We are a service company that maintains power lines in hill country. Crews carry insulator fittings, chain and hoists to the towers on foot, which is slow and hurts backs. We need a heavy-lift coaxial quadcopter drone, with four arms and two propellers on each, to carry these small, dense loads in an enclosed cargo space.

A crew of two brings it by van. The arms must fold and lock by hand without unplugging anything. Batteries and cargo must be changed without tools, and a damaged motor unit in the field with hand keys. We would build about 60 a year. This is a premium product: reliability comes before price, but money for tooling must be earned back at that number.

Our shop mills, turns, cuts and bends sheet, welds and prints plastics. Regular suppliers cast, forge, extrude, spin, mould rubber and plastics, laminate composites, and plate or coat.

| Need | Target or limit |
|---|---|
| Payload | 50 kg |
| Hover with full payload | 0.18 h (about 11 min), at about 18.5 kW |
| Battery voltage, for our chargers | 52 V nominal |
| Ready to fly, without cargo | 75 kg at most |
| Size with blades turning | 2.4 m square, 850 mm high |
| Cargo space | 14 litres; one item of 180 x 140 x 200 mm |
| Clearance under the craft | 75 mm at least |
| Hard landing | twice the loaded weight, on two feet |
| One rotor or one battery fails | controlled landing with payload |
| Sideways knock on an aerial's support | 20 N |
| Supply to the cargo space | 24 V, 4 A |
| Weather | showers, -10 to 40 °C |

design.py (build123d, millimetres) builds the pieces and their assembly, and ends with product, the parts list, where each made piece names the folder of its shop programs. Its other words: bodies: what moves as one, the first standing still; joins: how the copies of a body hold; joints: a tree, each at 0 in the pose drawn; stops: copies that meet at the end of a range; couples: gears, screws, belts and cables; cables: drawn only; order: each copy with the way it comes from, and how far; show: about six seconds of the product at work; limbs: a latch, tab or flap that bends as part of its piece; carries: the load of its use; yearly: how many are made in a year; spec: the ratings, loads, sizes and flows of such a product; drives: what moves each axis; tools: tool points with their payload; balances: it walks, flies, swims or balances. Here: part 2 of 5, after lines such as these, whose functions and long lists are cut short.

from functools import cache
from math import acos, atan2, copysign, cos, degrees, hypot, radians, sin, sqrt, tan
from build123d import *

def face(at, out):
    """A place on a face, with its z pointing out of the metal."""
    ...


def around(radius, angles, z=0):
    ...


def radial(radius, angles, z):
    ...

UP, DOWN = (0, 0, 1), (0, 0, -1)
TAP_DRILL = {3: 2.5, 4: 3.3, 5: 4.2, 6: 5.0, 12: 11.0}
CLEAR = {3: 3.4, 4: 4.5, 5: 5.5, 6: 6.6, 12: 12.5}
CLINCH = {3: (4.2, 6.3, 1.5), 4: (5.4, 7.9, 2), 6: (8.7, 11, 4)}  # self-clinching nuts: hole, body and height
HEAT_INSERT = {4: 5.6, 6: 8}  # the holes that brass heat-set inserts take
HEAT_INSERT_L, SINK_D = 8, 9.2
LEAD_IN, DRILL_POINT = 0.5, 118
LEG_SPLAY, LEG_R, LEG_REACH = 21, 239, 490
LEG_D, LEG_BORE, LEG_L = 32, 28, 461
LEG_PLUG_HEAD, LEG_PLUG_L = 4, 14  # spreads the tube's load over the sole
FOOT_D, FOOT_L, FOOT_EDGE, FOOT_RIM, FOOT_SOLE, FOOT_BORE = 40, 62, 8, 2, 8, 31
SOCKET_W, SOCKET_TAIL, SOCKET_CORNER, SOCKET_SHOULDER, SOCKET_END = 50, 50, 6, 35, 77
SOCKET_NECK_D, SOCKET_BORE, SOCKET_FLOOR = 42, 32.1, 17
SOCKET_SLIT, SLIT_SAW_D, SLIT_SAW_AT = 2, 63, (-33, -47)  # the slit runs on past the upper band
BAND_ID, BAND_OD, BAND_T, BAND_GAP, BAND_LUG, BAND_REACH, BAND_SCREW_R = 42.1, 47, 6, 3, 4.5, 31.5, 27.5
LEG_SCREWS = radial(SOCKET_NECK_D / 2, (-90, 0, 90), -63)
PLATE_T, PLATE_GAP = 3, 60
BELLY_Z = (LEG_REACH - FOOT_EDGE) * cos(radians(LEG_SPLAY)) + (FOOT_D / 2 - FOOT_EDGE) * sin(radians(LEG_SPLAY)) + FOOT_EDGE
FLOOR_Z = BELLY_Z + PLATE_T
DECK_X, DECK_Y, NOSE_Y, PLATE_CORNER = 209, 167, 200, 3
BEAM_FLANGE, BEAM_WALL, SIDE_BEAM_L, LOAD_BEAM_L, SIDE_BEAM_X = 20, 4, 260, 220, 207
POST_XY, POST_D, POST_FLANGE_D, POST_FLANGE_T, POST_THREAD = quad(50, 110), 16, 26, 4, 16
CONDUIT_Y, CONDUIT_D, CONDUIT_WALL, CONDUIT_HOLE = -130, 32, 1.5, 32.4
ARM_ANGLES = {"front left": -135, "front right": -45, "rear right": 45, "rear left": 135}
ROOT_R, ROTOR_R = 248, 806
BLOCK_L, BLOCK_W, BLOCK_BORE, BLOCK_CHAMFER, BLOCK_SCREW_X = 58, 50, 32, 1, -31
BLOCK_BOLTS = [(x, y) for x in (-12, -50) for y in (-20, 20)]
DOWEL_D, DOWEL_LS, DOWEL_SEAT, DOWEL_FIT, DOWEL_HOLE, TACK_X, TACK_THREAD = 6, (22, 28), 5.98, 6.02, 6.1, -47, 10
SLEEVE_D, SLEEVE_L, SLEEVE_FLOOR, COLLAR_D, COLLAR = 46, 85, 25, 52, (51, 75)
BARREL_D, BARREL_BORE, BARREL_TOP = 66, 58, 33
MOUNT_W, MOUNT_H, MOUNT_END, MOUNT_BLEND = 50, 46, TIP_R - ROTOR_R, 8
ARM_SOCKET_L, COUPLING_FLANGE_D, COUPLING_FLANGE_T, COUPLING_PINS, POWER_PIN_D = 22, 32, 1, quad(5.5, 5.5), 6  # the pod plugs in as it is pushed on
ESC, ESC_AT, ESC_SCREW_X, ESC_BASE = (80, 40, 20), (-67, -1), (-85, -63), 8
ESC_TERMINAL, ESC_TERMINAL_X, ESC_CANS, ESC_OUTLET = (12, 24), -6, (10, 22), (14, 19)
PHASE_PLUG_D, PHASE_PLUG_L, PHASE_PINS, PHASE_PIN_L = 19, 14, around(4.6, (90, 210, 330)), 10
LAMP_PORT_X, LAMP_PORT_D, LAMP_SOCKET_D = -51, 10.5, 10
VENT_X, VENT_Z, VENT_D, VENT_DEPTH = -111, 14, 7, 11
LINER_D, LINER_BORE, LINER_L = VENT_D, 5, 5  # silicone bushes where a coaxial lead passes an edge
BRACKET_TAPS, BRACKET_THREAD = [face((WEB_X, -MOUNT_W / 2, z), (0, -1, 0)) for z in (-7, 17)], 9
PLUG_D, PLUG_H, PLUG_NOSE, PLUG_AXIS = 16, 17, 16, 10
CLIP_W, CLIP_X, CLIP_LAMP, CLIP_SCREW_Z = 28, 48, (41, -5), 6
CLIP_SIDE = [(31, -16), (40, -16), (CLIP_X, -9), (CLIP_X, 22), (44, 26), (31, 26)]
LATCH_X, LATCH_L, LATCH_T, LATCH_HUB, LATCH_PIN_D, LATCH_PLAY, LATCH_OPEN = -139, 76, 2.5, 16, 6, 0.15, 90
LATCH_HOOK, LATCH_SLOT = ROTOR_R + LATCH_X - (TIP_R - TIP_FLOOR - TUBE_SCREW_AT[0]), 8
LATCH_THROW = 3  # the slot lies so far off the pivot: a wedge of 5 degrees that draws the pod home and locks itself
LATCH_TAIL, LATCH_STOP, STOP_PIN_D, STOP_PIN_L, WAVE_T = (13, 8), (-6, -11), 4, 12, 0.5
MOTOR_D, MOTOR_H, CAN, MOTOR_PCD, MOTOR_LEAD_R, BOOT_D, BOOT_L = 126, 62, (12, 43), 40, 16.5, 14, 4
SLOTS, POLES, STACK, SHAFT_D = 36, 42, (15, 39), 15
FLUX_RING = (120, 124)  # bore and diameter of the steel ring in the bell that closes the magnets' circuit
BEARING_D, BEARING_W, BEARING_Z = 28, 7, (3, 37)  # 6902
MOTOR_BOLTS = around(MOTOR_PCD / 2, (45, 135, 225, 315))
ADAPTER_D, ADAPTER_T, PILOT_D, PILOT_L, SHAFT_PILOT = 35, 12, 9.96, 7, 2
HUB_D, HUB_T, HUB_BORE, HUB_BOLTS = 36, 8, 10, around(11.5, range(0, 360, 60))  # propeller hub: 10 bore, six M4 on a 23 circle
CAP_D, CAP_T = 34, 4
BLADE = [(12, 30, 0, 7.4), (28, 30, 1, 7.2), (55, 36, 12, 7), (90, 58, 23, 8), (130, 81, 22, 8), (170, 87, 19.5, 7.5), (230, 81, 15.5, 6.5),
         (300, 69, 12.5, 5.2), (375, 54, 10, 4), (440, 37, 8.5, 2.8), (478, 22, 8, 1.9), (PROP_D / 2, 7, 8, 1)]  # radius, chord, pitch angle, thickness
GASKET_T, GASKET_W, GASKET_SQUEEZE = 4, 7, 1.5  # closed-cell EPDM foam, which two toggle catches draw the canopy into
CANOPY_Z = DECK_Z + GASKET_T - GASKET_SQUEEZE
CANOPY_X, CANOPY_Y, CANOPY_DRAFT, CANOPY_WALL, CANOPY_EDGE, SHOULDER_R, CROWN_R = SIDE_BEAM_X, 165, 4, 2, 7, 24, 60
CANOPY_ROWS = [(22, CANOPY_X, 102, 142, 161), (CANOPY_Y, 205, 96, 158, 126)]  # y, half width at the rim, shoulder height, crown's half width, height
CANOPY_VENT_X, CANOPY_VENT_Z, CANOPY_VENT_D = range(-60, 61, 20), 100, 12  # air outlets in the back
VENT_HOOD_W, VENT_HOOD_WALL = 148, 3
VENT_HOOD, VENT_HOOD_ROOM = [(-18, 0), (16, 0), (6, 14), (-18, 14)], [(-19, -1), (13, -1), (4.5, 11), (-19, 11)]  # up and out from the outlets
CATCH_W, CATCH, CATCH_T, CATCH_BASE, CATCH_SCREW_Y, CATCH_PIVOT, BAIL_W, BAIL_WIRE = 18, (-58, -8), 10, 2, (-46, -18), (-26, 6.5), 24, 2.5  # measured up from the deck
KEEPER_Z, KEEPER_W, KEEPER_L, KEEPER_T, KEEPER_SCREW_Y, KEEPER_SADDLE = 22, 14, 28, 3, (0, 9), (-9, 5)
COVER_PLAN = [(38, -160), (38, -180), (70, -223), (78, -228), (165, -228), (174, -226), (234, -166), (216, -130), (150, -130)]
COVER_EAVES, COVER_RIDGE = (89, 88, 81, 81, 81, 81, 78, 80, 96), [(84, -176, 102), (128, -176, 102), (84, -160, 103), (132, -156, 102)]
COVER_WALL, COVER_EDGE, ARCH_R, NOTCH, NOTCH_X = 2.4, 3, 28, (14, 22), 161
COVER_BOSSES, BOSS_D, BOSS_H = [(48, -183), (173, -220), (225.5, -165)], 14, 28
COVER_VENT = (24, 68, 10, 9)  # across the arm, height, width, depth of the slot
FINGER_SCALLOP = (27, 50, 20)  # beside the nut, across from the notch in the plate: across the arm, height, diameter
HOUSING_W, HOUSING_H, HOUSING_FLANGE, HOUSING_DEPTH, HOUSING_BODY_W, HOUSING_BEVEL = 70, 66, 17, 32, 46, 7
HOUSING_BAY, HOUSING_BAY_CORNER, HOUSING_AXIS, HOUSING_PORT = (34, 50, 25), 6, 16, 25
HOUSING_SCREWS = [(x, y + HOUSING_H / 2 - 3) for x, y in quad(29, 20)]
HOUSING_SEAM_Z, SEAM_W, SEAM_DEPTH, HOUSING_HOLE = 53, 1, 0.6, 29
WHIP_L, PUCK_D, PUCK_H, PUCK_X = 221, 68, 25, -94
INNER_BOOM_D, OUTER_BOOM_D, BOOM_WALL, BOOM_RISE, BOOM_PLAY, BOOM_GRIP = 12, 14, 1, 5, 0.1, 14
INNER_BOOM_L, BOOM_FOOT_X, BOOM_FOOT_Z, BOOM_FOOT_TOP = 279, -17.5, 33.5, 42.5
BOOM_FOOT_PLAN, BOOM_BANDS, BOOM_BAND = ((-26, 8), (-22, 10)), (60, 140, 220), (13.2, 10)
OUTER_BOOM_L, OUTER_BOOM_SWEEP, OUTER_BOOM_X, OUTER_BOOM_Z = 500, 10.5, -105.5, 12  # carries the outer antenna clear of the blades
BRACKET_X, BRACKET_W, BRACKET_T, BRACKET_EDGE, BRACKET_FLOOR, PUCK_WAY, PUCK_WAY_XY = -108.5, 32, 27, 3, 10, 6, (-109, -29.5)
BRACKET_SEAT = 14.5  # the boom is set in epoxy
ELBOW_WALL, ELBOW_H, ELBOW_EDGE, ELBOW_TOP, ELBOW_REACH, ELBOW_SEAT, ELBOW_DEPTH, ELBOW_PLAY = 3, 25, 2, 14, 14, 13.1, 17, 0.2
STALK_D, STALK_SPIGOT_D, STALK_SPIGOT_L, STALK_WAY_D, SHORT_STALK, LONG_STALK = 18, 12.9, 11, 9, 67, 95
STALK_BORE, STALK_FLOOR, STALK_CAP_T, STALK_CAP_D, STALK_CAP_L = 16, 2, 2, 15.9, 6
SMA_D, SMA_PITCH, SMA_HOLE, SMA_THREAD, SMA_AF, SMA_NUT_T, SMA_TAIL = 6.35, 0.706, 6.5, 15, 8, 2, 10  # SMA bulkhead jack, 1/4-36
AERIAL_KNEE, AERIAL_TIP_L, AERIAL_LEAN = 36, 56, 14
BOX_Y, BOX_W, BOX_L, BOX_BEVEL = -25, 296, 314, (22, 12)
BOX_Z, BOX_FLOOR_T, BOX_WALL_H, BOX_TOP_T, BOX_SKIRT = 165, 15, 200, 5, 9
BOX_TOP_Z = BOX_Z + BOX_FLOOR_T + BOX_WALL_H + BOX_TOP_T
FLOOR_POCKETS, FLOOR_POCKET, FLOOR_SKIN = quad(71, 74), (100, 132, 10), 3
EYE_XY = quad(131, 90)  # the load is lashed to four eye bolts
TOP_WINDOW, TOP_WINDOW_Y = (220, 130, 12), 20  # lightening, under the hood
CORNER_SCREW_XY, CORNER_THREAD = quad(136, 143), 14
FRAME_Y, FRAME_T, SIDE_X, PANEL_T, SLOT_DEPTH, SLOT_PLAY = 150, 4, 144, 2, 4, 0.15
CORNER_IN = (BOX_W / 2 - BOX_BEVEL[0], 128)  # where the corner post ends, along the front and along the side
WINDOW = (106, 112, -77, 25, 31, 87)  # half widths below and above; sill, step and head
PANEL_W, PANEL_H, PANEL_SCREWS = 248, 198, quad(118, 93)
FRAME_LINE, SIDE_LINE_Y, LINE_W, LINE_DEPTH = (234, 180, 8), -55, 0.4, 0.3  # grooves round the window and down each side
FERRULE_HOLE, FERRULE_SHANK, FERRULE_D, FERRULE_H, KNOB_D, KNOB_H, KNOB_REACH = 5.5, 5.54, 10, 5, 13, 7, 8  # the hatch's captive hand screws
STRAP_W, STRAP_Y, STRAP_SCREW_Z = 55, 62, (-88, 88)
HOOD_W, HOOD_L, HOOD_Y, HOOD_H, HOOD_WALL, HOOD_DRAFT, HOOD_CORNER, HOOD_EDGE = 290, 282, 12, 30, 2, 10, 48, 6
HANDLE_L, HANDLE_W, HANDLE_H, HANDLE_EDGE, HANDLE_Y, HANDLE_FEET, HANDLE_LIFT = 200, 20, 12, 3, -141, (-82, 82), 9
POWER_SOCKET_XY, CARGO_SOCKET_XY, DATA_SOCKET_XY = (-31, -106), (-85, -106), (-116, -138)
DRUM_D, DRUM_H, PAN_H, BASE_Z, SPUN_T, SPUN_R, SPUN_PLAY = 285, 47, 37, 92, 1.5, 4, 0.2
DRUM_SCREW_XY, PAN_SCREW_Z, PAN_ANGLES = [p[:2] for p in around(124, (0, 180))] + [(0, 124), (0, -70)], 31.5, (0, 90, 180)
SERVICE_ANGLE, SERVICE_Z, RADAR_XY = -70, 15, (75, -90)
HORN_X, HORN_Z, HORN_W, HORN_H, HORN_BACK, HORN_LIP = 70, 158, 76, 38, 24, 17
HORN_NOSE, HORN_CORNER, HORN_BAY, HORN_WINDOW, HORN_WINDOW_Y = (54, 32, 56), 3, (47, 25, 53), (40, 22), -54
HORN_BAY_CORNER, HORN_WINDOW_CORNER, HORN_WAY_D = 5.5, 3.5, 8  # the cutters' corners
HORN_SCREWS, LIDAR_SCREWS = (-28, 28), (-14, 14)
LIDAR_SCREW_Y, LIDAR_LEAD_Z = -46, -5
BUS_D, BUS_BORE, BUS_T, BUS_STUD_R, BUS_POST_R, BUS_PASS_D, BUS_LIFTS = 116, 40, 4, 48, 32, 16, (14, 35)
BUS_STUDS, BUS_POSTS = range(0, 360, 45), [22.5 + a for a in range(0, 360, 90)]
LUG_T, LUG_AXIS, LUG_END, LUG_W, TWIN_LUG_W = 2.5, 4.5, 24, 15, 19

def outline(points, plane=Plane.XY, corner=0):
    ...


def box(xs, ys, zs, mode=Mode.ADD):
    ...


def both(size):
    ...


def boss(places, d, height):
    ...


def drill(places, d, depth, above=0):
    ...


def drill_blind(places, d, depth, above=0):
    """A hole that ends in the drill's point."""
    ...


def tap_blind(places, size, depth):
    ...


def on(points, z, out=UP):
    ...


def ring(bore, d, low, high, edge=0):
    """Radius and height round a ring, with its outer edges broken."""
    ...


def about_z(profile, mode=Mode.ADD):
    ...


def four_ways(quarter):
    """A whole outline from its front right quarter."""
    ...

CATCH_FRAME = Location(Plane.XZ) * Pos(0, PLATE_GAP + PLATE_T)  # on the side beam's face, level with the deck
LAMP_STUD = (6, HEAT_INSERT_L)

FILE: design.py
def flat_latch_lever():
    """The handle lies along -x; the hook opens downward, and its outer flank bears on the stud."""
    with BuildSketch() as sketch:
        with BuildLine():
            Polyline((0, 6), (-LATCH_HOOK + 9, 5), (-LATCH_HOOK + 5, 9), (-LATCH_HOOK - 6, 9), (-LATCH_HOOK - 14, 4), (-LATCH_L + 2, 2), (-LATCH_L + 2, -2),
                     (-LATCH_HOOK - 14, -4), (-LATCH_HOOK - 8, -8), (-LATCH_HOOK + 7, -8), (-LATCH_HOOK + 10, -5), (0, -6), close=True)
        make_face()
        Circle(LATCH_HUB / 2)
        with Locations((-LATCH_L + 2, 0)):
            Circle(2)
        with Locations((LATCH_TAIL[0] / 2, 0)):
            RectangleRounded(*LATCH_TAIL, 1)
        with Locations((-LATCH_PLAY, 0)):
            Circle(LATCH_PIN_D / 2 + LATCH_PLAY, mode=Mode.SUBTRACT)
        radius = hypot(LATCH_HOOK, LATCH_THROW) - (LATCH_SLOT - LATCH_PIN_D) / 2
        SlotArc(CenterArc((0, -LATCH_THROW), radius, degrees(atan2(LATCH_THROW, -LATCH_HOOK)), 30, mode=Mode.PRIVATE), LATCH_SLOT, mode=Mode.SUBTRACT)
    return sketch.sketch


def make_latch_lever():
    with BuildPart() as part:
        extrude(flat_latch_lever(), LATCH_T / 2, both=True)
    return part.part


def make_nose_clip():
    with BuildPart() as part:
        extrude(outline(CLIP_SIDE, Plane.XZ), CLIP_W / 2, both=True)
        drill([Pos(0, 0, BARREL_TOP)], BARREL_D, 2 * BARREL_TOP)
        drill([face((CLIP_LAMP[0], CLIP_W / 2, CLIP_LAMP[1]), (0, 1, 0))], HEAT_INSERT[LAMP_STUD[0]], CLIP_W)
        drill([face((CLIP_X, 0, CLIP_SCREW_Z), (1, 0, 0))], CLEAR[4], CLIP_X)
    return part.part


ADAPTER_OUTSIDE = [(ADAPTER_D / 2 - 1, 0), (ADAPTER_D / 2, 1), (ADAPTER_D / 2, ADAPTER_T - LEAD_IN), (ADAPTER_D / 2 - LEAD_IN, ADAPTER_T), (PILOT_D / 2, ADAPTER_T),
                   (PILOT_D / 2, ADAPTER_T + PILOT_L - LEAD_IN), (PILOT_D / 2 - LEAD_IN, ADAPTER_T + PILOT_L)]
ADAPTER_RECESS = (SHAFT_D + 0.04, SHAFT_PILOT + 1)


def make_propeller_adapter():
    with BuildPart() as part:
        about_z([(3, 0), *ADAPTER_OUTSIDE, (3, ADAPTER_T + PILOT_L)])
        drill([face((0, 0, 0), DOWN)], *ADAPTER_RECESS)
        drill(on(HUB_BOLTS, ADAPTER_T), CLEAR[4], ADAPTER_T)
    return part.part


def make_propeller_cap():
    with BuildPart() as part:
        about_z(ring(CLEAR[6], CAP_D, 0, CAP_T, LEAD_IN))
        with Locations(*on(HUB_BOLTS, CAP_T)):
            CounterSinkHole(CLEAR[4] / 2, SINK_D / 2, CAP_T, 90)
    return part.part


def aerofoil(radius, chord, pitch, thick, turn):
    """A cambered section at that radius, with its nose toward +y on a blade that turns anticlockwise."""
    def point(share, side):
        half = 5 * thick * (0.297 * sqrt(share) - 0.126 * share - 0.352 * share ** 2 + 0.284 * share ** 3 - 0.097 * share ** 4)
        u, v = chord * (0.3 + max(0, 55 - radius) / 215 - share), 0.12 * chord * share * (1 - share) * min(pitch / 8, 1) + side * half
        return radius, turn * (u * cos(radians(pitch)) - v * sin(radians(pitch))), u * sin(radians(pitch)) + v * cos(radians(pitch))
    shares = (1, 0.75, 0.5, 0.28, 0.12, 0.03)
    points = [point(s, 1) for s in shares] + [point(0, 0)] + [point(s, -1) for s in reversed(shares)]
    return Face(Wire([Edge.make_spline([Vector(p) for p in points], parameters=list(range(len(points)))), Edge.make_line(points[-1], points[0])]))


def propeller(turn):
    with BuildPart() as part:
        blade = loft([aerofoil(*row, turn) for row in BLADE], mode=Mode.PRIVATE)
        Cylinder(HUB_D / 2, HUB_T)
        with PolarLocations(0, 2):
            add(blade)
        drill([Pos(0, 0, HUB_T)], HUB_BORE, 2 * HUB_T)
        drill(on(HUB_BOLTS, HUB_T), CLEAR[4], 2 * HUB_T)
    return part.part


def make_motor_base():
    low, high = BEARING_Z
    with BuildPart() as part:
        about_z([(BEARING_D / 2, 0), (59, 0), (61, 2), (61.5, 11), (58.5, 11), (58, 3), (27, 3), (25, 11), (20, 11), (20, STACK[0]), (18, STACK[0]), (18, high + BEARING_W),
                 (BEARING_D / 2, high + BEARING_W), (BEARING_D / 2, high), (12.5, high), (12.5, low + BEARING_W), (BEARING_D / 2, low + BEARING_W)])
        with PolarLocations(60, 18):
            with Locations((0, 0, 6.5)):
                Box(8, 14, 5, mode=Mode.SUBTRACT)  # vents in the rim
        drill(on(around(46, [22.5 * k for k in range(16)]), 3), 13, 3)
        boss(on([(MOTOR_LEAD_R, 0)], 0, DOWN), BOOT_D, BOOT_L)  # boot of the phase leads
        drill(on(MOTOR_BOLTS, 0, DOWN), 5, 9.5)
    return part.part


def stator_teeth(plane):
    with BuildSketch(plane) as sketch:
        with PolarLocations(47.5, SLOTS):
            Rectangle(15, 3.6)
    return sketch.sketch


def make_motor_core():
    with BuildPart() as part:
        about_z([(18, STACK[0]), (21, STACK[0]), (21, 25), (36, 25), (36, STACK[0]), (41, STACK[0]), (41, STACK[1]), (36, STACK[1]), (36, 29), (21, 29), (21, STACK[1]), (18, STACK[1])])
        extrude(stator_teeth(Plane.XY.offset(STACK[0])), STACK[1] - STACK[0])
        with BuildSketch(Plane.XY.offset(STACK[0])):
            with PolarLocations(55.6, SLOTS):
                Rectangle(1.6, 7.6)  # pole shoes
        extrude(amount=STACK[1] - STACK[0])
    return part.part


def make_motor_winding():
    with BuildPart() as part:
        about_z(ring(88, 100, 4, 7))
        with BuildSketch(Plane.YZ.offset(42)):
            with Locations((0, 27)):
                RectangleRounded(6.8, 42, 2.8)
        coil = extrude(amount=12.5, mode=Mode.PRIVATE)
        with PolarLocations(0, SLOTS):
            add(coil)
        extrude(stator_teeth(Plane.XY.offset(STACK[0])), STACK[1] - STACK[0], mode=Mode.SUBTRACT)
    return part.part


def make_motor_bell():
    r = MOTOR_D / 2
    with BuildPart() as part:
        about_z([(SHAFT_D / 2, 49), (17, 49), (21, 54), (57, 49.5), (58.5, CAN[1]), (r - 3, CAN[1] - 2), (r - 3, CAN[0]), (r - 0.6, CAN[0]), (r - 0.6, 14), (r, 14.6), (r, CAN[1] - 2.6),
                 (r - 0.6, CAN[1] - 2), (r - 0.6, CAN[1]), (r - 1.5, CAN[1] + 0.5), (r - 3, 51), (r - 5, 52), (30, 56), (15, 60), (15, MOTOR_H), (SHAFT_D / 2, MOTOR_H)])
        about_z(ring(0, FLUX_RING[1], CAN[0], STACK[1]), Mode.SUBTRACT)  # seat of the flux ring
        with PolarLocations(59, 12):
            with Locations((0, 0, 46.5)):
                Box(12, 24, 5, mode=Mode.SUBTRACT)  # windows in the rim
        with BuildSketch(Plane.XY.offset(48.5)):
            with PolarLocations(0, 6):
                SlotArc(CenterArc((0, 0), 43, 18, 24, mode=Mode.PRIVATE), 18)
        extrude(amount=12, mode=Mode.SUBTRACT)
        drill(on(HUB_BOLTS, MOTOR_H), 4, 13)
    return part.part


def make_motor_magnets():
    with BuildPart() as part:
        about_z(ring(114.4, FLUX_RING[0], *STACK))
        with PolarLocations(57.6, POLES):
            with Locations((0, 0, sum(STACK) / 2)):
                Box(3, 1.4, 30, mode=Mode.SUBTRACT)
    return part.part


def make_motor_shaft():
    r, top = SHAFT_D / 2, BEARING_Z[1] + BEARING_W
    with BuildPart() as part:
        about_z([(4, 0.5), (r, 0.5), (r, 2), (r - 0.4, 2), (r - 0.4, 3), (r, 3), (r, top), (r + 2, top), (r + 2, 49), (r, 49), (r, MOTOR_H + SHAFT_PILOT - LEAD_IN),
                 (r - LEAD_IN, MOTOR_H + SHAFT_PILOT), (4, MOTOR_H + SHAFT_PILOT)])
    return part.part


def plain_ring(bore, d, height):
    with BuildPart() as part:
        about_z(ring(bore, d, 0, height))
    return part.part


ESC_HOLES = [(x - ESC_AT[0], 0) for x in ESC_SCREW_X]
ESC_PHASES = Pos(ESC[0] / 2, 0, -ESC[2] / 2) * Rot(0, 90, 0) * Rot(0, 0, 90)


def make_speed_controller():
    """An open board on its heat spreader, whose cooling face is z = 0; the phases leave at +x."""
    with BuildPart() as part:
        with BuildSketch():
            RectangleRounded(*ESC[:2], 2)
        extrude(amount=-ESC_BASE)
        box([ESC_TERMINAL_X + x for x in both(ESC_TERMINAL[0])], both(ESC_TERMINAL[1]), (-ESC_BASE, -ESC[2]))
        box((ESC[0] / 2 - ESC_OUTLET[0], ESC[0] / 2), both(ESC_OUTLET[1]), (-ESC_BASE, -ESC[2]))
        boss([face((2, y, 0.5 - ESC_BASE - ESC_CANS[0] / 2), (1, 0, 0)) for y in (-11, 0, 11)], *ESC_CANS)  # capacitors
        drill(on(ESC_HOLES, 0), 3, 7)
        drill([Pos(LAMP_PORT_X - ESC_AT[0], 0, 0)], LAMP_SOCKET_D, 7)
        drill([ESC_PHASES * Pos(*pin) for pin in PHASE_PINS], POWER_PIN_D, PHASE_PIN_L + 1)
    return part.part


def make_phase_plug():
    with BuildPart() as part:
        about_z([(0, 0), (PHASE_PLUG_D / 2, 0), (PHASE_PLUG_D / 2, PHASE_PLUG_L - 2), (PHASE_PLUG_D / 2 - 2, PHASE_PLUG_L), (0, PHASE_PLUG_L)])
        boss(on(PHASE_PINS, 0, DOWN), POWER_PIN_D, PHASE_PIN_L)
    return part.part


def make_lamp_plug():
    with BuildPart() as part:
        about_z([(0, -9), (LAMP_SOCKET_D / 2, -9), (LAMP_SOCKET_D / 2, 0), (PLUG_D / 2, 0), (PLUG_D / 2, PLUG_H - 2), (PLUG_D / 2 - 2, PLUG_H), (0, PLUG_H)])
        boss([face((0, 0, PLUG_AXIS), (1, 0, 0))], 12, PLUG_NOSE)
    return part.part


def turned(*profile):
    """A bought round fitting, by its outside."""
    with BuildPart() as part:
        about_z([(0, profile[0][1]), *profile, (0, profile[-1][1])])
    return part.part


# ---------------------------------------------------------------- legs
LEG_FRAME = Pos(LEG_R, 0, BELLY_Z) * Rot(0, -LEG_SPLAY, 0)
SOCKET_TOP = Rot(0, LEG_SPLAY, 0)
SOCKET_TAPS, SOCKET_THREAD = [SOCKET_TOP * Pos(ROOT_R + x - LEG_R, y, 0) for x, y in BLOCK_BOLTS], 11
SOCKET_DOWEL, SOCKET_DOWEL_DEPTH = [SOCKET_TOP * Pos(ROOT_R + BLOCK_SCREW_X - LEG_R, 0, 0)], 7


def socket_plan():
    with BuildSketch() as sketch:
        Rectangle(SOCKET_TAIL, SOCKET_W, align=(Align.MAX, Align.CENTER))
        fillet(sketch.vertices().group_by(Axis.X)[0], SOCKET_CORNER)
        Circle(SOCKET_W / 2)
    return sketch.sketch


def make_leg_socket():
    """The leg leaves along -z."""
    with BuildPart() as part:
        extrude(socket_plan(), SOCKET_SHOULDER, both=True)
        split(bisect_by=Plane(SOCKET_TOP), keep=Keep.BOTTOM)
        boss([face((0, 0, -SOCKET_SHOULDER), DOWN)], SOCKET_NECK_D, SOCKET_END - SOCKET_SHOULDER)
        about_z([(0, -SOCKET_END), (SOCKET_BORE / 2 + LEAD_IN, -SOCKET_END), (SOCKET_BORE / 2, LEAD_IN - SOCKET_END), (SOCKET_BORE / 2, -SOCKET_FLOOR), (0, -SOCKET_FLOOR)], Mode.SUBTRACT)
        with BuildSketch(Plane.XZ):
            SlotCenterPoint((SLIT_SAW_AT[0], -SOCKET_END), SLIT_SAW_AT, SLIT_SAW_D)
        extrude(amount=SOCKET_SLIT / 2, both=True, mode=Mode.SUBTRACT)
        tap_blind(SOCKET_TAPS, 5, SOCKET_THREAD)
        drill(SOCKET_DOWEL, DOWEL_HOLE, SOCKET_DOWEL_DEPTH)
        drill(LEG_SCREWS, 5, 8, above=1)
    return part.part


BAND_SCREW = [face((-BAND_SCREW_R, BAND_GAP / 2 + BAND_LUG, BAND_T / 2), (0, 1, 0))]


def flat_leg_band():
    with BuildSketch() as sketch:
        Circle(BAND_OD / 2)
        with Locations((-BAND_REACH / 2, 0)):
            RectangleRounded(BAND_REACH, BAND_GAP + 2 * BAND_LUG, 1)
        Circle(BAND_ID / 2, mode=Mode.SUBTRACT)
        Rectangle(2 * BAND_REACH, BAND_GAP, align=(Align.MAX, Align.CENTER), mode=Mode.SUBTRACT)
    return sketch.sketch


def make_leg_band():
    with BuildPart() as part:
        extrude(flat_leg_band(), BAND_T)
        drill(BAND_SCREW, CLEAR[3], BAND_LUG + 1)
        drill(BAND_SCREW, 3, BAND_GAP + 2 * BAND_LUG)
    return part.part


def make_leg_tube():
    with BuildPart() as part:
        about_z(ring(LEG_BORE, LEG_D, -SOCKET_FLOOR - LEG_L, -SOCKET_FLOOR))
        drill(LEG_SCREWS, 5.2, 8, above=1)
    return part.part


def make_leg_plug():
    r = LEG_BORE / 2
    return turned((LEG_D / 2 - 1, -LEG_PLUG_HEAD), (LEG_D / 2, 1 - LEG_PLUG_HEAD), (LEG_D / 2, 0), (r, 0), (r, LEG_PLUG_L - 2), (r - 1, LEG_PLUG_L))


def make_foot():
    with BuildPart() as part:
        boss([Pos(0, 0, 0)], FOOT_D, FOOT_L)
        fillet(part.edges().filter_by(GeomType.CIRCLE).sort_by(Axis.Z)[0], FOOT_EDGE)
        fillet(part.edges().filter_by(GeomType.CIRCLE).sort_by(Axis.Z)[-1], FOOT_RIM)
        drill([Pos(0, 0, FOOT_L)], FOOT_BORE, FOOT_L - FOOT_SOLE)
    return part.part


# ---------------------------------------------------------------- canopy and covers
SKIRT = 12  # the sections run on so far below the rim, and the room inside half as far


def canopy_section(y, width, shoulder, crown, height, inset):
    with BuildSketch(Plane.XZ.offset(-y)) as sketch:
        side = [(width + SKIRT * CANOPY_LEAN, -SKIRT), (width - shoulder * CANOPY_LEAN, shoulder), (crown, height)]
        Polygon(*side, *((-x, z) for x, z in reversed(side)), align=None)
        rows = sketch.vertices().group_by(Axis.Y)
        fillet(rows[2], CROWN_R)
        fillet(sketch.vertices().filter_by_position(Axis.Y, shoulder - 0.1, shoulder + 0.1), SHOULDER_R)
        if inset:
            offset(amount=-inset, kind=Kind.INTERSECTION)
    return sketch.sketch


@cache
def canopy_body(inset):
    """The canopy as a solid, or the room that lies so far inside it."""
    rows = [(-y, *row) for y, *row in reversed(CANOPY_ROWS)] + CANOPY_ROWS
    ends = [Plane((0, s * (CANOPY_Y - inset), 0), z_dir=(0, s, CANOPY_LEAN)) for s in (-1, 1)]
    with BuildPart() as part:
        loft([canopy_section(*row, inset) for row in rows], ruled=True)
        split(bisect_by=Plane.XY.offset(-SKIRT / 2 if inset else 0))
        for end in ends:
            split(bisect_by=end, keep=Keep.BOTTOM)
        rims = [e for end in ends for f in part.faces().filter_by(end) for e in f.edges() if e.center().Z > 1]
        fillet(rims, CANOPY_EDGE - inset)
    return part.part


CANOPY_LEAN = tan(radians(CANOPY_DRAFT))
CANOPY_VENTS = [face((x, CANOPY_Y - CANOPY_VENT_Z * CANOPY_LEAN, CANOPY_VENT_Z), (0, 1, CANOPY_LEAN)) for x in CANOPY_VENT_X]
VENT_HOOD_FRAME = Rot(0, 0, 180) * Pos(0, CANOPY_VENT_Z * CANOPY_LEAN - CANOPY_Y, CANOPY_VENT_Z) * Rot(90 - CANOPY_DRAFT, 0, 0)
KEEPER_FRAMES = [Rot(0, 0, a) * Pos(0, KEEPER_Z * CANOPY_LEAN - CANOPY_X, KEEPER_Z) * Rot(90 - CANOPY_DRAFT, 0, 0) for a in (-90, 90)]
KEEPER_HOLES = [frame * Pos(0, y) for frame in KEEPER_FRAMES for y in KEEPER_SCREW_Y]


def make_canopy():
    with BuildPart() as part:
        add(canopy_body(0))
        add(canopy_body(CANOPY_WALL), mode=Mode.SUBTRACT)
        drill(KEEPER_HOLES, CLEAR[3], CANOPY_WALL + 1, above=1)
        drill(CANOPY_VENTS, CANOPY_VENT_D, CANOPY_WALL + 1, above=1)
    return part.part


def make_vent_hood():
    """Glued over the outlets in the canopy's back, and open below."""
    with BuildPart() as part:
        extrude(outline(VENT_HOOD, Plane.YZ), VENT_HOOD_W / 2, both=True)
        extrude(outline(VENT_HOOD_ROOM, Plane.YZ), VENT_HOOD_W / 2 - VENT_HOOD_WALL, both=True, mode=Mode.SUBTRACT)
    return part.part


def flat_gasket():
    with BuildSketch() as sketch:
        RectangleRounded(2 * DECK_X, 2 * DECK_Y, 2 * PLATE_CORNER)
        RectangleRounded(2 * (DECK_X - GASKET_W), 2 * (DECK_Y - GASKET_W), 4, mode=Mode.SUBTRACT)
    return sketch.sketch


def make_canopy_gasket():
    with BuildPart() as part:
        extrude(flat_gasket(), GASKET_T)
    return part.part


CATCHES = [Rot(0, 0, a) * Pos(0, -SIDE_BEAM_X, FLOOR_Z) * CATCH_FRAME for a in (-90, 90)]
BAIL_END = (CATCHES[0].inverse() * Pos(0, 0, CANOPY_Z) * KEEPER_FRAMES[0] * Pos(0, KEEPER_SADDLE[0] + BAIL_WIRE / 2, KEEPER_SADDLE[1])).position - Vector(0, *CATCH_PIVOT)


def make_canopy_catch():
    """Base and lever of a toggle catch, shut; the screws are reached through the lever."""
    low, high = CATCH
    with BuildPart() as part:
        extrude(outline([(low + 5, 0), (high, 0), (high, CATCH_T - 4), (high - 6, CATCH_T), (low, CATCH_T), (low, CATCH_T - 2), (low + 5, CATCH_T - 3)], Plane.YZ), CATCH_W / 2, both=True)
        drill([face((CATCH_W / 2, *CATCH_PIVOT), (1, 0, 0))], BAIL_WIRE + 0.06, CATCH_W)
        drill(on([(0, y) for y in CATCH_SCREW_Y], CATCH_T), CLEAR[3], CATCH_T)
        drill(on([(0, y) for y in CATCH_SCREW_Y], CATCH_T), 7, CATCH_T - CATCH_BASE)
    return part.part


def make_catch_bail():
    with BuildPart() as part:
        with BuildLine() as loop:
            FilletPolyline((-BAIL_W / 2, 0), (BAIL_W / 2, 0), (BAIL_W / 2, BAIL_END.length), (-BAIL_W / 2, BAIL_END.length), radius=BAIL_WIRE, close=True)
        with BuildSketch(Plane.YZ):
            Circle(BAIL_WIRE / 2)
        sweep(path=loop.wire())
    return part.part


def make_catch_keeper():
    (saddle, out), end = KEEPER_SADDLE, KEEPER_L / 2
    side = [(-end, 0), (end, 0), (end, KEEPER_T), (saddle, KEEPER_T), (saddle, out + 2), (saddle + 3, out + 2), (saddle + 3, out + 4), (2 - end, out + 4), (-end, out + 2)]
    with BuildPart() as part:
        extrude(outline(side, Plane.YZ), KEEPER_W / 2, both=True)
        drill(on([(0, y) for y in KEEPER_SCREW_Y], KEEPER_T), 3, KEEPER_T)
    return part.part


def make_right_cover():
    """Stands on the lower plate, about the middle of the body."""
    corners = [(x, y, z) for (x, y), eaves in zip(COVER_PLAN, COVER_EAVES) for z in (-20, eaves)] + COVER_RIDGE
    arm = Rot(0, 0, ARM_ANGLES["front right"])
    with BuildPart() as part:
        core = offset(ConvexPolyhedron(corners, mode=Mode.PRIVATE).clean(), -COVER_EDGE, kind=Kind.INTERSECTION, mode=Mode.PRIVATE)
        with BuildPart(mode=Mode.PRIVATE) as room:
            add(offset(core, COVER_EDGE - COVER_WALL, mode=Mode.PRIVATE))
            drill(on(COVER_BOSSES, BOSS_H), BOSS_D, 2 * BOSS_H)
        add(offset(core, COVER_EDGE, mode=Mode.PRIVATE))
        add(room.part, mode=Mode.SUBTRACT)
        split(bisect_by=Plane.XY)
        box((0, DECK_X + 1), (-DECK_Y - 1, 0), (0, 200), Mode.SUBTRACT)
        with BuildSketch(Plane(arm * Location(Plane.YZ)).offset(ROOT_R)):
            SlotOverall(PLATE_GAP + 2 * ARCH_R, 2 * ARCH_R, rotation=90)
            with Locations(COVER_VENT[:2]):
                RectangleRounded(*COVER_VENT[2:], 1.5)
            with Locations(FINGER_SCALLOP[:2]):
                Circle(FINGER_SCALLOP[2] / 2)
        extrude(amount=BLOCK_L, mode=Mode.SUBTRACT)
        with BuildSketch(Plane.XZ.offset(-COVER_PLAN[4][1] - 16)):  # air inlet
            with Locations((NOTCH_X, 0)):
                SlotOverall(2 * NOTCH[1], NOTCH[0], rotation=90)
        extrude(amount=20, mode=Mode.SUBTRACT)
        drill(on(COVER_BOSSES, 0, DOWN), HEAT_INSERT[4], HEAT_INSERT_L + 2)
    return part.part


def make_left_cover():
    with BuildPart() as part:
        add(mirror(make_right_cover(), Plane.YZ, mode=Mode.PRIVATE))
    return part.part


# ---------------------------------------------------------------- antennas
HOUSING_PLAN = [(HOUSING_W / 2, 0), (HOUSING_W / 2, -HOUSING_FLANGE), (HOUSING_BODY_W / 2, -HOUSING_FLANGE), (HOUSING_BODY_W / 2, HOUSING_BEVEL - HOUSING_DEPTH),
                (HOUSING_BODY_W / 2 - HOUSING_BEVEL, -HOUSING_DEPTH)]
HOUSING_PLAN += [(-x, y) for x, y in reversed(HOUSING_PLAN)]
HOUSING_TAPS = on([(0, -HOUSING_AXIS)], HOUSING_H) + on([(0, -HOUSING_AXIS)], 0, DOWN)
HOUSING_HOLES = [face((x, -HOUSING_FLANGE, z), (0, -1, 0)) for x, z in HOUSING_SCREWS]
SEAM_FLOOR = [(HOUSING_BODY_W / 2 + 1, HOUSING_BEVEL - HOUSING_DEPTH + 1 + SEAM_DEPTH * sqrt(2)),
              (HOUSING_BODY_W / 2 - HOUSING_BEVEL - SEAM_DEPTH * (sqrt(2) - 1), SEAM_DEPTH - HOUSING_DEPTH)]


def make_antenna_housing():
    with BuildPart() as part:
        extrude(outline(HOUSING_PLAN), HOUSING_H, dir=UP)
        with BuildSketch(Plane.XZ):
            with Locations((0, HOUSING_H / 2)):
                RectangleRounded(*HOUSING_BAY[:2], HOUSING_BAY_CORNER)
        extrude(amount=HOUSING_BAY[2], mode=Mode.SUBTRACT)
        side = [(SEAM_FLOOR[0][0], -HOUSING_DEPTH - 1), *SEAM_FLOOR]
        extrude(outline(side + [(-x, y) for x, y in reversed(side)], Plane.XY.offset(HOUSING_SEAM_Z)), SEAM_W, dir=UP, mode=Mode.SUBTRACT)
        drill(HOUSING_TAPS, 12, 10)
        drill(HOUSING_HOLES, CLEAR[4], HOUSING_FLANGE)
    return part.part


def boom(d, length):
    with BuildPart() as part:
        about_z(ring(d - 2 * BOOM_WALL, d, 0, length))
    return part.part


def make_inner_boom():
    return boom(INNER_BOOM_D, INNER_BOOM_L)


def make_outer_boom():
    return boom(OUTER_BOOM_D, OUTER_BOOM_L)


INNER_BOOM = Pos(BOOM_FOOT_X, BOOM_FOOT_PLAN[1][0] + BOOM_GRIP, BOOM_FOOT_Z) * Rot(90 - BOOM_RISE, 0, 0)
OUTER_BOOM = Pos(OUTER_BOOM_X, -MOUNT_W / 2 - BRACKET_FLOOR, OUTER_BOOM_Z) * Rot(0, 0, OUTER_BOOM_SWEEP) * Rot(90 - BOOM_RISE, 0, 0)


def boom_foot_section():
    side = BOOM_FOOT_PLAN[1]
    with BuildSketch(Plane.YZ.offset(BOOM_FOOT_PLAN[0][0])) as sketch:
        with Locations((side[0], SLEEVE_D / 2)):
            Rectangle(side[1] - side[0], BOOM_FOOT_TOP - SLEEVE_D / 2, align=Align.MIN)
        Circle(COLLAR_D / 2, mode=Mode.SUBTRACT)
        fillet(sketch.vertices().group_by(Axis.Y)[-1], BRACKET_EDGE)
    return sketch.sketch


def make_boom_foot():
    """Sits on the root sleeve's collar, about the top screw."""
    with BuildPart() as part:
        extrude(boom_foot_section(), BOOM_FOOT_PLAN[0][1] - BOOM_FOOT_PLAN[0][0], dir=(1, 0, 0))
        drill([Pos(0, 0, BOOM_FOOT_TOP)], CLEAR[5], BOOM_FOOT_TOP)
        drill_blind([INNER_BOOM], INNER_BOOM_D + BOOM_PLAY, 0, above=2 * BOOM_GRIP)
        drill([INNER_BOOM], LINER_D, 2 * BOOM_GRIP)  # way of the coaxial lead
    return part.part


BRACKET_MIDDLE = (BRACKET_X, 0, 0)
BRACKET_HOLES = [p * Pos(0, 0, BRACKET_T) for p in BRACKET_TAPS]
BRACKET_WAY = [face((VENT_X, -MOUNT_W / 2, VENT_Z), (0, 1, 0))]
PUCK_PORT = [Pos(*PUCK_WAY_XY, MOUNT_H / 2)]

def make_boom_bracket():
    """On the rear side of the front left mount, about the rotor axis."""
    with BuildPart() as part:
        with BuildSketch(Plane.XZ.offset(MOUNT_W / 2)):
            with Locations(BRACKET_MIDDLE):
                RectangleRounded(BRACKET_W, MOUNT_H, BRACKET_EDGE)
        extrude(amount=BRACKET_T)
        drill(BRACKET_HOLES, CLEAR[4], BRACKET_T)
        drill_blind([OUTER_BOOM], BRACKET_SEAT, 0, above=2 * BOOM_GRIP)
        drill_blind(BRACKET_WAY, VENT_D, BRACKET_FLOOR + 1)
        drill_blind(PUCK_PORT, PUCK_WAY, MOUNT_H / 2 - VENT_Z)
    return part.part


ELBOW_SOCKET = Rot(-90 - BOOM_RISE, 0, 0) * Pos(0, 0, ELBOW_REACH)


def elbow(d):
    width = d + 2 * ELBOW_WALL
    with BuildPart() as part:
        with BuildSketch(Plane.XZ.offset(width / 2)):
            with Locations((0, ELBOW_TOP - ELBOW_H / 2)):
                RectangleRounded(width, ELBOW_H, ELBOW_EDGE)
        extrude(amount=-width / 2 - ELBOW_REACH - BOOM_GRIP)
        drill([Pos(0, 0, ELBOW_TOP)], ELBOW_SEAT, ELBOW_DEPTH)
        drill([ELBOW_SOCKET], d + ELBOW_PLAY, 0, above=BOOM_GRIP + 2)
        drill([ELBOW_SOCKET], LINER_D, ELBOW_REACH)
    return part.part


def make_boom_elbow():
    return elbow(INNER_BOOM_D)


def make_outer_elbow():
    return elbow(OUTER_BOOM_D)


STALK_SPIGOT = [(STALK_SPIGOT_D / 2 - LEAD_IN, -STALK_SPIGOT_L), (STALK_SPIGOT_D / 2, LEAD_IN - STALK_SPIGOT_L), (STALK_SPIGOT_D / 2, 0), (STALK_D / 2, 0)]


def stalk(length):
    top = length - STALK_CAP_T
    with BuildPart() as part:
        about_z([*STALK_SPIGOT, (STALK_D / 2, top), (STALK_BORE / 2, top), (STALK_BORE / 2, STALK_FLOOR), (STALK_WAY_D / 2, STALK_FLOOR), (STALK_WAY_D / 2, -STALK_SPIGOT_L)])
    return part.part


def make_short_stalk():
    return stalk(SHORT_STALK)


def make_long_stalk():
    return stalk(LONG_STALK)


STALK_CAP_SPIGOT = [(STALK_CAP_D / 2 - LEAD_IN, -STALK_CAP_L), (STALK_CAP_D / 2, LEAD_IN - STALK_CAP_L), (STALK_CAP_D / 2, -STALK_CAP_T), (STALK_D / 2, -STALK_CAP_T)]
SMA_END = SMA_THREAD - STALK_CAP_L  # above the cap


def make_stalk_cap():
    with BuildPart() as part:
        about_z([*STALK_CAP_SPIGOT, (STALK_D / 2, -1), (STALK_D / 2 - 1, 0), (SMA_HOLE / 2, 0), (SMA_HOLE / 2, -STALK_CAP_L)])
    return part.part


def hexagon(across, low, high):
    with BuildSketch(Plane.XY.offset(low)) as sketch:
        RegularPolygon(across / 2, 6, major_radius=False)
    return sketch.sketch, high - low


def make_aerial_jack():
    """Its flange bears at z = 0."""
    with BuildPart() as part:
        about_z([(0, -SMA_TAIL), (2, -SMA_TAIL), (2, 0), (SMA_D / 2, 0), (SMA_D / 2, SMA_THREAD), (0, SMA_THREAD)])
        extrude(*hexagon(SMA_AF, -2.5, 0))
    return part.part


def make_jack_nut():
    with BuildPart() as part:
        extrude(*hexagon(SMA_AF, 0, SMA_NUT_T))
        drill([Pos(0, 0, SMA_NUT_T)], SMA_D, SMA_NUT_T)
    return part.part


def make_aerial_base():
    """Its coupling nut screws onto the jack."""
    skirt = SMA_NUT_T + 0.5
    with BuildPart() as part:
        about_z([(0, SMA_END), (SMA_D / 2, SMA_END), (SMA_D / 2, skirt), (5, skirt), (5, 0.2), (8, 0.2), (6.5, 27), (5, 28), (5, AERIAL_KNEE), (0, AERIAL_KNEE)])
        with Locations((0, 0, AERIAL_KNEE)):
            Sphere(4.9)
            with Locations((0, 0, 5)):
                Box(12, 4, 20, mode=Mode.SUBTRACT)
            Cylinder(1, 6, rotation=(90, 0, 0))
    return part.part


def make_aerial_tip():
    with BuildPart() as part:
        about_z([(0, 5.2), (4.6, 5.2), (4, AERIAL_TIP_L - 2), (2.5, AERIAL_TIP_L), (0, AERIAL_TIP_L)])
        with BuildSketch(Plane.XZ):
            Circle(4.4)
            Rectangle(7.6, 6, align=(Align.CENTER, Align.MIN))
            Circle(1.03, mode=Mode.SUBTRACT)
        extrude(amount=1.95, both=True)
    return part.part


def make_puck():
    with BuildPart() as part:
        with BuildSketch(Plane.XZ):
            with BuildLine():
                Polyline((0, PUCK_H), (0, 0), (PUCK_D / 2, 0), (PUCK_D / 2, 7))
                RadiusArc((PUCK_D / 2, 7), (0, PUCK_H), -41.2)
            make_face()
        revolve(axis=Axis.Z)
    return part.part


# ---------------------------------------------------------------- cargo box
BOX_PLAN = four_ways([(CORNER_IN[0], -BOX_L / 2), (BOX_W / 2, BOX_BEVEL[1] - BOX_L / 2)])
BOX_CONDUIT, BOX_POSTS = (0, CONDUIT_Y - BOX_Y), [(x, y - BOX_Y) for x, y in POST_XY]
HORN_TAPS = [(s * HORN_X + x, HORN_LIP / 2 - BOX_L / 2) for s in (-1, 1) for x in HORN_SCREWS]
FLOOR_THREAD, CORNER_HEAD = 9, (10, 9)


def make_box_floor():
    with BuildPart() as part:
        extrude(outline(BOX_PLAN), BOX_FLOOR_T, dir=UP)
        chamfer(part.edges().group_by(Axis.Z)[0].filter_by(Axis.Y), BOX_SKIRT)
        with BuildSketch():
            with Locations(*FLOOR_POCKETS):
                RectangleRounded(*FLOOR_POCKET)
        extrude(amount=BOX_FLOOR_T - FLOOR_SKIN, mode=Mode.SUBTRACT)
        drill(on([BOX_CONDUIT], 0, DOWN), CONDUIT_HOLE, BOX_FLOOR_T)
        drill(on(CORNER_SCREW_XY, 0, DOWN), CLEAR[5], BOX_FLOOR_T)
        drill(on(CORNER_SCREW_XY, 0, DOWN), *CORNER_HEAD)
        tap_blind(on(HORN_TAPS + DRUM_SCREW_XY, 0, DOWN), 4, FLOOR_THREAD)
        drill(on(EYE_XY, BOX_FLOOR_T), 6, BOX_FLOOR_T)
    return part.part


EYE_BOLT_D = 6  # thread, major diameter
EYE_BOLT_PITCH = 1  # thread pitch
EYE_BOLT_L = 13  # thread length below the collar
EYE_BOLT_COLLAR = 20  # collar diameter
EYE_BOLT_E = 6  # collar height
EYE_BOLT_OUTER = 36  # ring, outer diameter
EYE_BOLT_INNER = 20  # ring, inner diameter
EYE_BOLT_H = 36  # from the seat to the ring's top


def make_eye_bolt_bolt():
    wire = (EYE_BOLT_OUTER - EYE_BOLT_INNER) / 2
    middle = EYE_BOLT_H - EYE_BOLT_OUTER / 2
    with BuildPart() as bolt:
        Cylinder(EYE_BOLT_D / 2, EYE_BOLT_L, align=(Align.CENTER, Align.CENTER, Align.MAX))
        chamfer(bolt.faces().sort_by(Axis.Z)[0].edges(), EYE_BOLT_PITCH * 0.6)
        # the collar rises as a cone into the ring
        Cylinder(EYE_BOLT_COLLAR / 2, 0.45 * EYE_BOLT_E, align=(Align.CENTER, Align.CENTER, Align.MIN))
        with Locations((0, 0, 0.45 * EYE_BOLT_E)):
            Cone(0.49 * EYE_BOLT_COLLAR, 0.28 * wire, 0.55 * EYE_BOLT_E, align=(Align.CENTER, Align.CENTER, Align.MIN))
        with Locations(Location((0, 0, middle), (90, 0, 0))):
            Torus(EYE_BOLT_OUTER / 2 - wire / 2, wire / 2)
    return bolt.part


def flat_box_top():
    with BuildSketch() as sketch:
        add(outline(BOX_PLAN, corner=2))
        with Locations((0, TOP_WINDOW_Y)):
            RectangleRounded(*TOP_WINDOW, mode=Mode.SUBTRACT)
        for points, d in ((CORNER_SCREW_XY, CLEAR[5]), (BOX_POSTS + [(x, HANDLE_Y) for x in HANDLE_FEET], CLEAR[6]), ([BOX_CONDUIT], CONDUIT_HOLE)):
            with Locations(*points):
                Circle(d / 2, mode=Mode.SUBTRACT)
    return sketch.sketch


def make_box_top():
    with BuildPart() as part:
        extrude(flat_box_top(), BOX_TOP_T)
        drill(on([DATA_SOCKET_XY, CARGO_SOCKET_XY], BOX_TOP_T), 12, BOX_TOP_T)
    return part.part


def corner_section():
    """The front right post about its screw: one slot takes the frame, the other the side panel."""
    (front, side), (x0, y0) = CORNER_IN, CORNER_SCREW_XY[1]
    frame, panel = (-FRAME_Y - FRAME_T - SLOT_PLAY, -FRAME_Y + SLOT_PLAY), (SIDE_X - PANEL_T - SLOT_PLAY, SIDE_X + SLOT_PLAY)
    points = [*BOX_PLAN[:2], (BOX_W / 2, -side), (panel[1], -side), (panel[1], -side - SLOT_DEPTH), (panel[0], -side - SLOT_DEPTH), (panel[0], -side), (panel[0] - 3, -side),
              (front, frame[1] + 7), (front, frame[1]), (front + SLOT_DEPTH, frame[1]), (front + SLOT_DEPTH, frame[0]), (front, frame[0])]
    return [(x - x0, y - y0) for x, y in points]


CORNER_TAPS = on([(0, 0)], BOX_WALL_H / 2) + on([(0, 0)], -BOX_WALL_H / 2, DOWN)


def make_corner_post():
    with BuildPart() as part:
        extrude(outline(corner_section()), BOX_WALL_H / 2, both=True)
        tap_blind(CORNER_TAPS, 5, CORNER_THREAD)
    return part.part


def flat_box_frame():
    below, above, sill, step, stepped, head = WINDOW
    side = [(below, sill), (below, step), (above, stepped), (above, head)]
    with BuildSketch() as sketch:
        Rectangle(2 * (CORNER_IN[0] + SLOT_DEPTH - 2 * SLOT_PLAY), BOX_WALL_H - 2 * SLOT_PLAY)
        add(outline(side + [(-x, y) for x, y in reversed(side)], corner=3), mode=Mode.SUBTRACT)
    return sketch.sketch


def make_box_frame():
    with BuildPart() as part:
        extrude(flat_box_frame(), FRAME_T)
        drill(on(PANEL_SCREWS, FRAME_T), 4, FRAME_T)
        width, height, corner = FRAME_LINE
        with BuildSketch(Plane.XY.offset(FRAME_T)):
            RectangleRounded(width + LINE_W, height + LINE_W, corner + LINE_W / 2)
            RectangleRounded(width - LINE_W, height - LINE_W, corner - LINE_W / 2, mode=Mode.SUBTRACT)
        extrude(amount=-LINE_DEPTH, mode=Mode.SUBTRACT)
    return part.part


def make_hatch_frame():
    with BuildPart() as part:
        extrude(flat_box_frame(), FRAME_T)
        drill(on(PANEL_SCREWS, FRAME_T), CLINCH[4][0], FRAME_T)
    return part.part


def flat_panel(width, height, holes, d, corner=2):
    with BuildSketch() as sketch:
        RectangleRounded(width, height, corner)
        with Locations(*holes):
            Circle(d / 2, mode=Mode.SUBTRACT)
    return sketch.sketch


END_PANEL = (PANEL_W, PANEL_H, PANEL_SCREWS, CLEAR[4])
HATCH = (PANEL_W, PANEL_H, PANEL_SCREWS, FERRULE_HOLE)
SIDE_PANEL = (2 * (CORNER_IN[1] + SLOT_DEPTH - 2 * SLOT_PLAY), BOX_WALL_H - 2 * SLOT_PLAY, [(STRAP_Y, z) for z in STRAP_SCREW_Z], CLEAR[4])
BOX_STRAP = (STRAP_W, BOX_WALL_H - 1, [(0, z) for z in STRAP_SCREW_Z], TAP_DRILL[4])


def make_end_panel():
    with BuildPart() as part:
        extrude(flat_panel(*END_PANEL), PANEL_T)
    return part.part


def make_hatch():
    with BuildPart() as part:
        extrude(flat_panel(*HATCH), PANEL_T)
    return part.part


def make_hatch_ferrule():
    """The hatch's outer face is z = 0."""
    with BuildPart() as part:
        about_z([(2.05, 0.1 - PANEL_T), (FERRULE_SHANK / 2, 0.1 - PANEL_T), (FERRULE_SHANK / 2, 0), (FERRULE_D / 2, 0), (FERRULE_D / 2, FERRULE_H), (2.05, FERRULE_H)])
    return part.part


def make_hatch_screw():
    top = FERRULE_H + KNOB_H
    return turned((1.5, -KNOB_REACH), (2, 0.5 - KNOB_REACH), (2, FERRULE_H), (KNOB_D / 2, FERRULE_H), (KNOB_D / 2, top - 1), (KNOB_D / 2 - 1, top))


def make_side_panel():
    with BuildPart() as part:
        extrude(flat_panel(*SIDE_PANEL), PANEL_T)
        box([SIDE_LINE_Y + x for x in both(LINE_W)], both(BOX_WALL_H), (PANEL_T - LINE_DEPTH, PANEL_T), Mode.SUBTRACT)
    return part.part


def make_box_strap():
    with BuildPart() as part:
        extrude(flat_panel(*BOX_STRAP), FRAME_T)
        drill(on(BOX_STRAP[2], FRAME_T), 4, FRAME_T)
    return part.part


def hood_body(inset):
    below = SKIRT / 2 if inset else 0
    grow = below * tan(radians(HOOD_DRAFT)) - inset
    with BuildPart() as part:
        with BuildSketch(Plane.XY.offset(-below)):
            with Locations((0, HOOD_Y)):
                RectangleRounded(HOOD_W + 2 * grow, HOOD_L + 2 * grow, HOOD_CORNER + grow)
        extrude(amount=below + HOOD_H - inset, taper=HOOD_DRAFT)
        fillet(part.edges().group_by(Axis.Z)[-1], HOOD_EDGE - inset)
    return part.part


HOOD_HOLES = [(BOX_POSTS, POST_D + 1), ([BOX_CONDUIT], CONDUIT_D + 1), ([POWER_SOCKET_XY], CLEAR[12])]


def make_box_hood():
    with BuildPart() as part:
        add(hood_body(0))
        add(hood_body(HOOD_WALL), mode=Mode.SUBTRACT)
        for points, d in HOOD_HOLES:
            drill(on(points, HOOD_H), d, HOOD_WALL + 1)
    return part.part


POST_L = BELLY_Z - BOX_TOP_Z
POST_OUTSIDE = [(POST_D / 2 - LEAD_IN, 0), (POST_D / 2, LEAD_IN), (POST_D / 2, HOOD_H), (POST_FLANGE_D / 2, HOOD_H), (POST_FLANGE_D / 2, HOOD_H + POST_FLANGE_T),
                (POST_D / 2, HOOD_H + POST_FLANGE_T + 5), (POST_D / 2, POST_L - LEAD_IN), (POST_D / 2 - LEAD_IN, POST_L)]


def make_hanger_post():
    with BuildPart() as part:
        about_z([(0, 0), *POST_OUTSIDE, (0, POST_L)])
        tap_blind(on([(0, 0)], POST_L) + on([(0, 0)], 0, DOWN), 6, POST_THREAD)
    return part.part


CONDUIT_L = round(FLOOR_Z - BOX_Z) + 2


def make_conduit():
    return plain_ring(CONDUIT_D - 2 * CONDUIT_WALL, CONDUIT_D, CONDUIT_L)


HANDLE_TAPS = on([(x, 0) for x in HANDLE_FEET], 0, DOWN)


def make_handle():
    with BuildPart() as part:
        with BuildSketch(Plane.YZ):
            with Locations((0, HANDLE_H / 2)):
                RectangleRounded(HANDLE_W, HANDLE_H, HANDLE_EDGE)
        extrude(amount=HANDLE_L / 2, both=True)
        drill(HANDLE_TAPS, 6, HANDLE_H)
    return part.part


def make_handle_foot():
    with BuildPart() as part:
        about_z(ring(CLEAR[6], POST_D, 0, HANDLE_LIFT, LEAD_IN))
    return part.part


def cup(d, height):
    """A spun cup that stands on its floor."""
    r = d / 2
    with BuildSketch(Plane.XZ) as wall:
        add(outline([(0, 0), (r, 0), (r, height), (r - SPUN_T, height), (r - SPUN_T, SPUN_T), (0, SPUN_T)]))
        for inset, radius in ((0, SPUN_R + SPUN_T), (SPUN_T, SPUN_R)):
            fillet(wall.vertices().sort_by_distance((r - inset, inset, 0))[0], radius)
    revolve(wall.sketch, Axis.Z)


PAN_D, SPUN_HOLE = DRUM_D + 2 * (SPUN_T + SPUN_PLAY), 8
DRUM_HANG = Pos(0, BOX_Y, BOX_Z) * Rot(0, 180, 0)
DRUM_NUTS = radial(DRUM_D / 2, PAN_ANGLES, BOX_Z - BASE_Z - PAN_SCREW_Z)
DRUM_LEADS = radial(DRUM_D / 2, [degrees(atan2(-sqrt(DRUM_D ** 2 / 4 - HORN_X ** 2), s * HORN_X)) for s in (-1, 1)], BOX_Z - HORN_Z - LIDAR_LEAD_Z)
PAN_SCREWS, SERVICE_PORT = radial(PAN_D / 2, PAN_ANGLES, PAN_SCREW_Z), radial(PAN_D / 2, [SERVICE_ANGLE], SERVICE_Z)
DRUM_PORT_D, DRUM_LEAD_D = 20, 8


def make_base_drum():
    with BuildPart() as part:
        cup(DRUM_D, DRUM_H)
        drill(on([(0, 0)], 0, DOWN), SPUN_HOLE, SPUN_T)
        drill(on(DRUM_SCREW_XY, 0, DOWN), CLEAR[4], SPUN_T)
        drill(on([BOX_CONDUIT], 0, DOWN), DRUM_PORT_D, SPUN_T)
        drill(DRUM_NUTS, CLINCH[3][0], 4, above=1)
        drill(DRUM_LEADS, DRUM_LEAD_D, 4, above=1)
    return part.part


def make_base_pan():
    with BuildPart() as part:
        cup(PAN_D, PAN_H)
        drill(on([(0, 0)], 0, DOWN), SPUN_HOLE, SPUN_T)
        drill(on([RADAR_XY], 0, DOWN), CLEAR[12], SPUN_T)
        drill(PAN_SCREWS, CLEAR[3], 4, above=1)
        drill(SERVICE_PORT, CLEAR[12], 4, above=1)
    return part.part


HORN_STEP, HORN_FRONT = BOX_Z - HORN_Z, -HORN_BACK - HORN_NOSE[2]
HORN_HOLES = on([(x, HORN_LIP / 2) for x in HORN_SCREWS], -HORN_H / 2, DOWN)
HORN_HEAD = (8, 12)
LIDAR_HOLES = on([(x, LIDAR_SCREW_Y) for x in LIDAR_SCREWS], -HORN_NOSE[1] / 2, DOWN)
HORN_WAY = [face((0, HORN_LIP, LIDAR_LEAD_Z), (0, 1, 0))]


def make_sensor_housing():
    """y = 0 is the box's front."""
    with BuildPart() as part:
        box(both(HORN_W), (-HORN_BACK, 0), both(HORN_H))
        box(both(HORN_W), (0, HORN_LIP), (-HORN_H / 2, HORN_STEP))
        with BuildSketch(Plane.XZ.offset(HORN_BACK)):
            RectangleRounded(*HORN_NOSE[:2], HORN_CORNER)
        extrude(amount=HORN_NOSE[2])
        with BuildSketch(Plane.XZ.offset(-HORN_FRONT)):
            RectangleRounded(*HORN_BAY[:2], HORN_BAY_CORNER)
        extrude(amount=-HORN_BAY[2], mode=Mode.SUBTRACT)
        with BuildSketch(Plane.YZ):
            with Locations((HORN_WINDOW_Y, 0)):
                RectangleRounded(*HORN_WINDOW, HORN_WINDOW_CORNER)
        extrude(amount=HORN_W / 2, both=True, mode=Mode.SUBTRACT)
        drill(HORN_HOLES, CLEAR[4], HORN_H)
        drill(HORN_HOLES, *HORN_HEAD)
        drill(LIDAR_HOLES, CLEAR[3], 5)
        drill(HORN_WAY, HORN_WAY_D, HORN_LIP + HORN_BACK + 5)
    return part.part


def make_range_finder():
    with BuildPart() as part:
        with BuildSketch(Plane.XZ.offset(-HORN_FRONT - 3)):
            RectangleRounded(HORN_BAY[0] - 0.4, HORN_BAY[1] - 0.1, HORN_BAY_CORNER)
        extrude(amount=3 - HORN_BAY[2])
        drill(LIDAR_HOLES, 3, 10)
    return part.part


# ---------------------------------------------------------------- supply and avionics
def flat_bus_plate():
    with BuildSketch() as sketch:
        Circle(BUS_D / 2)
        Circle(BUS_BORE / 2, mode=Mode.SUBTRACT)
        with PolarLocations(BUS_POST_R, 4, BUS_POSTS[0]):
            Circle(CLEAR[4] / 2, mode=Mode.SUBTRACT)
        with PolarLocations(BUS_POST_R, 4, BUS_POSTS[0] + 45):
            Circle(BUS_PASS_D / 2, mode=Mode.SUBTRACT)
    return sketch.sketch


def make_bus_plate():
    with BuildPart() as part:
        extrude(flat_bus_plate(), BUS_T)
        drill(on(around(BUS_STUD_R, BUS_STUDS), BUS_T), CLINCH[6][0], BUS_T)
    return part.part


def insulator(height):
    with BuildPart() as part:
        with BuildSketch():
            RegularPolygon(6, 6)
        extrude(amount=height)
        drill(on([(0, 0)], height) + on([(0, 0)], 0, DOWN), 4, 6)
    return part.part


def lug_palm():
    with BuildSketch() as sketch:
        with Locations((LUG_END / 2 - 3.5, 0)):
            RectangleRounded(LUG_END + 7, 14, 3)
        Circle(CLEAR[6] / 2, mode=Mode.SUBTRACT)
    return sketch.sketch


def cable_lug(width):
    with BuildPart() as part:
        extrude(lug_palm(), LUG_T)
        with BuildSketch(Plane.YZ.offset(9)):
            with Locations((0, LUG_AXIS)):
                SlotOverall(width, 2 * LUG_AXIS)
        extrude(amount=LUG_END - 9)
    return part.part
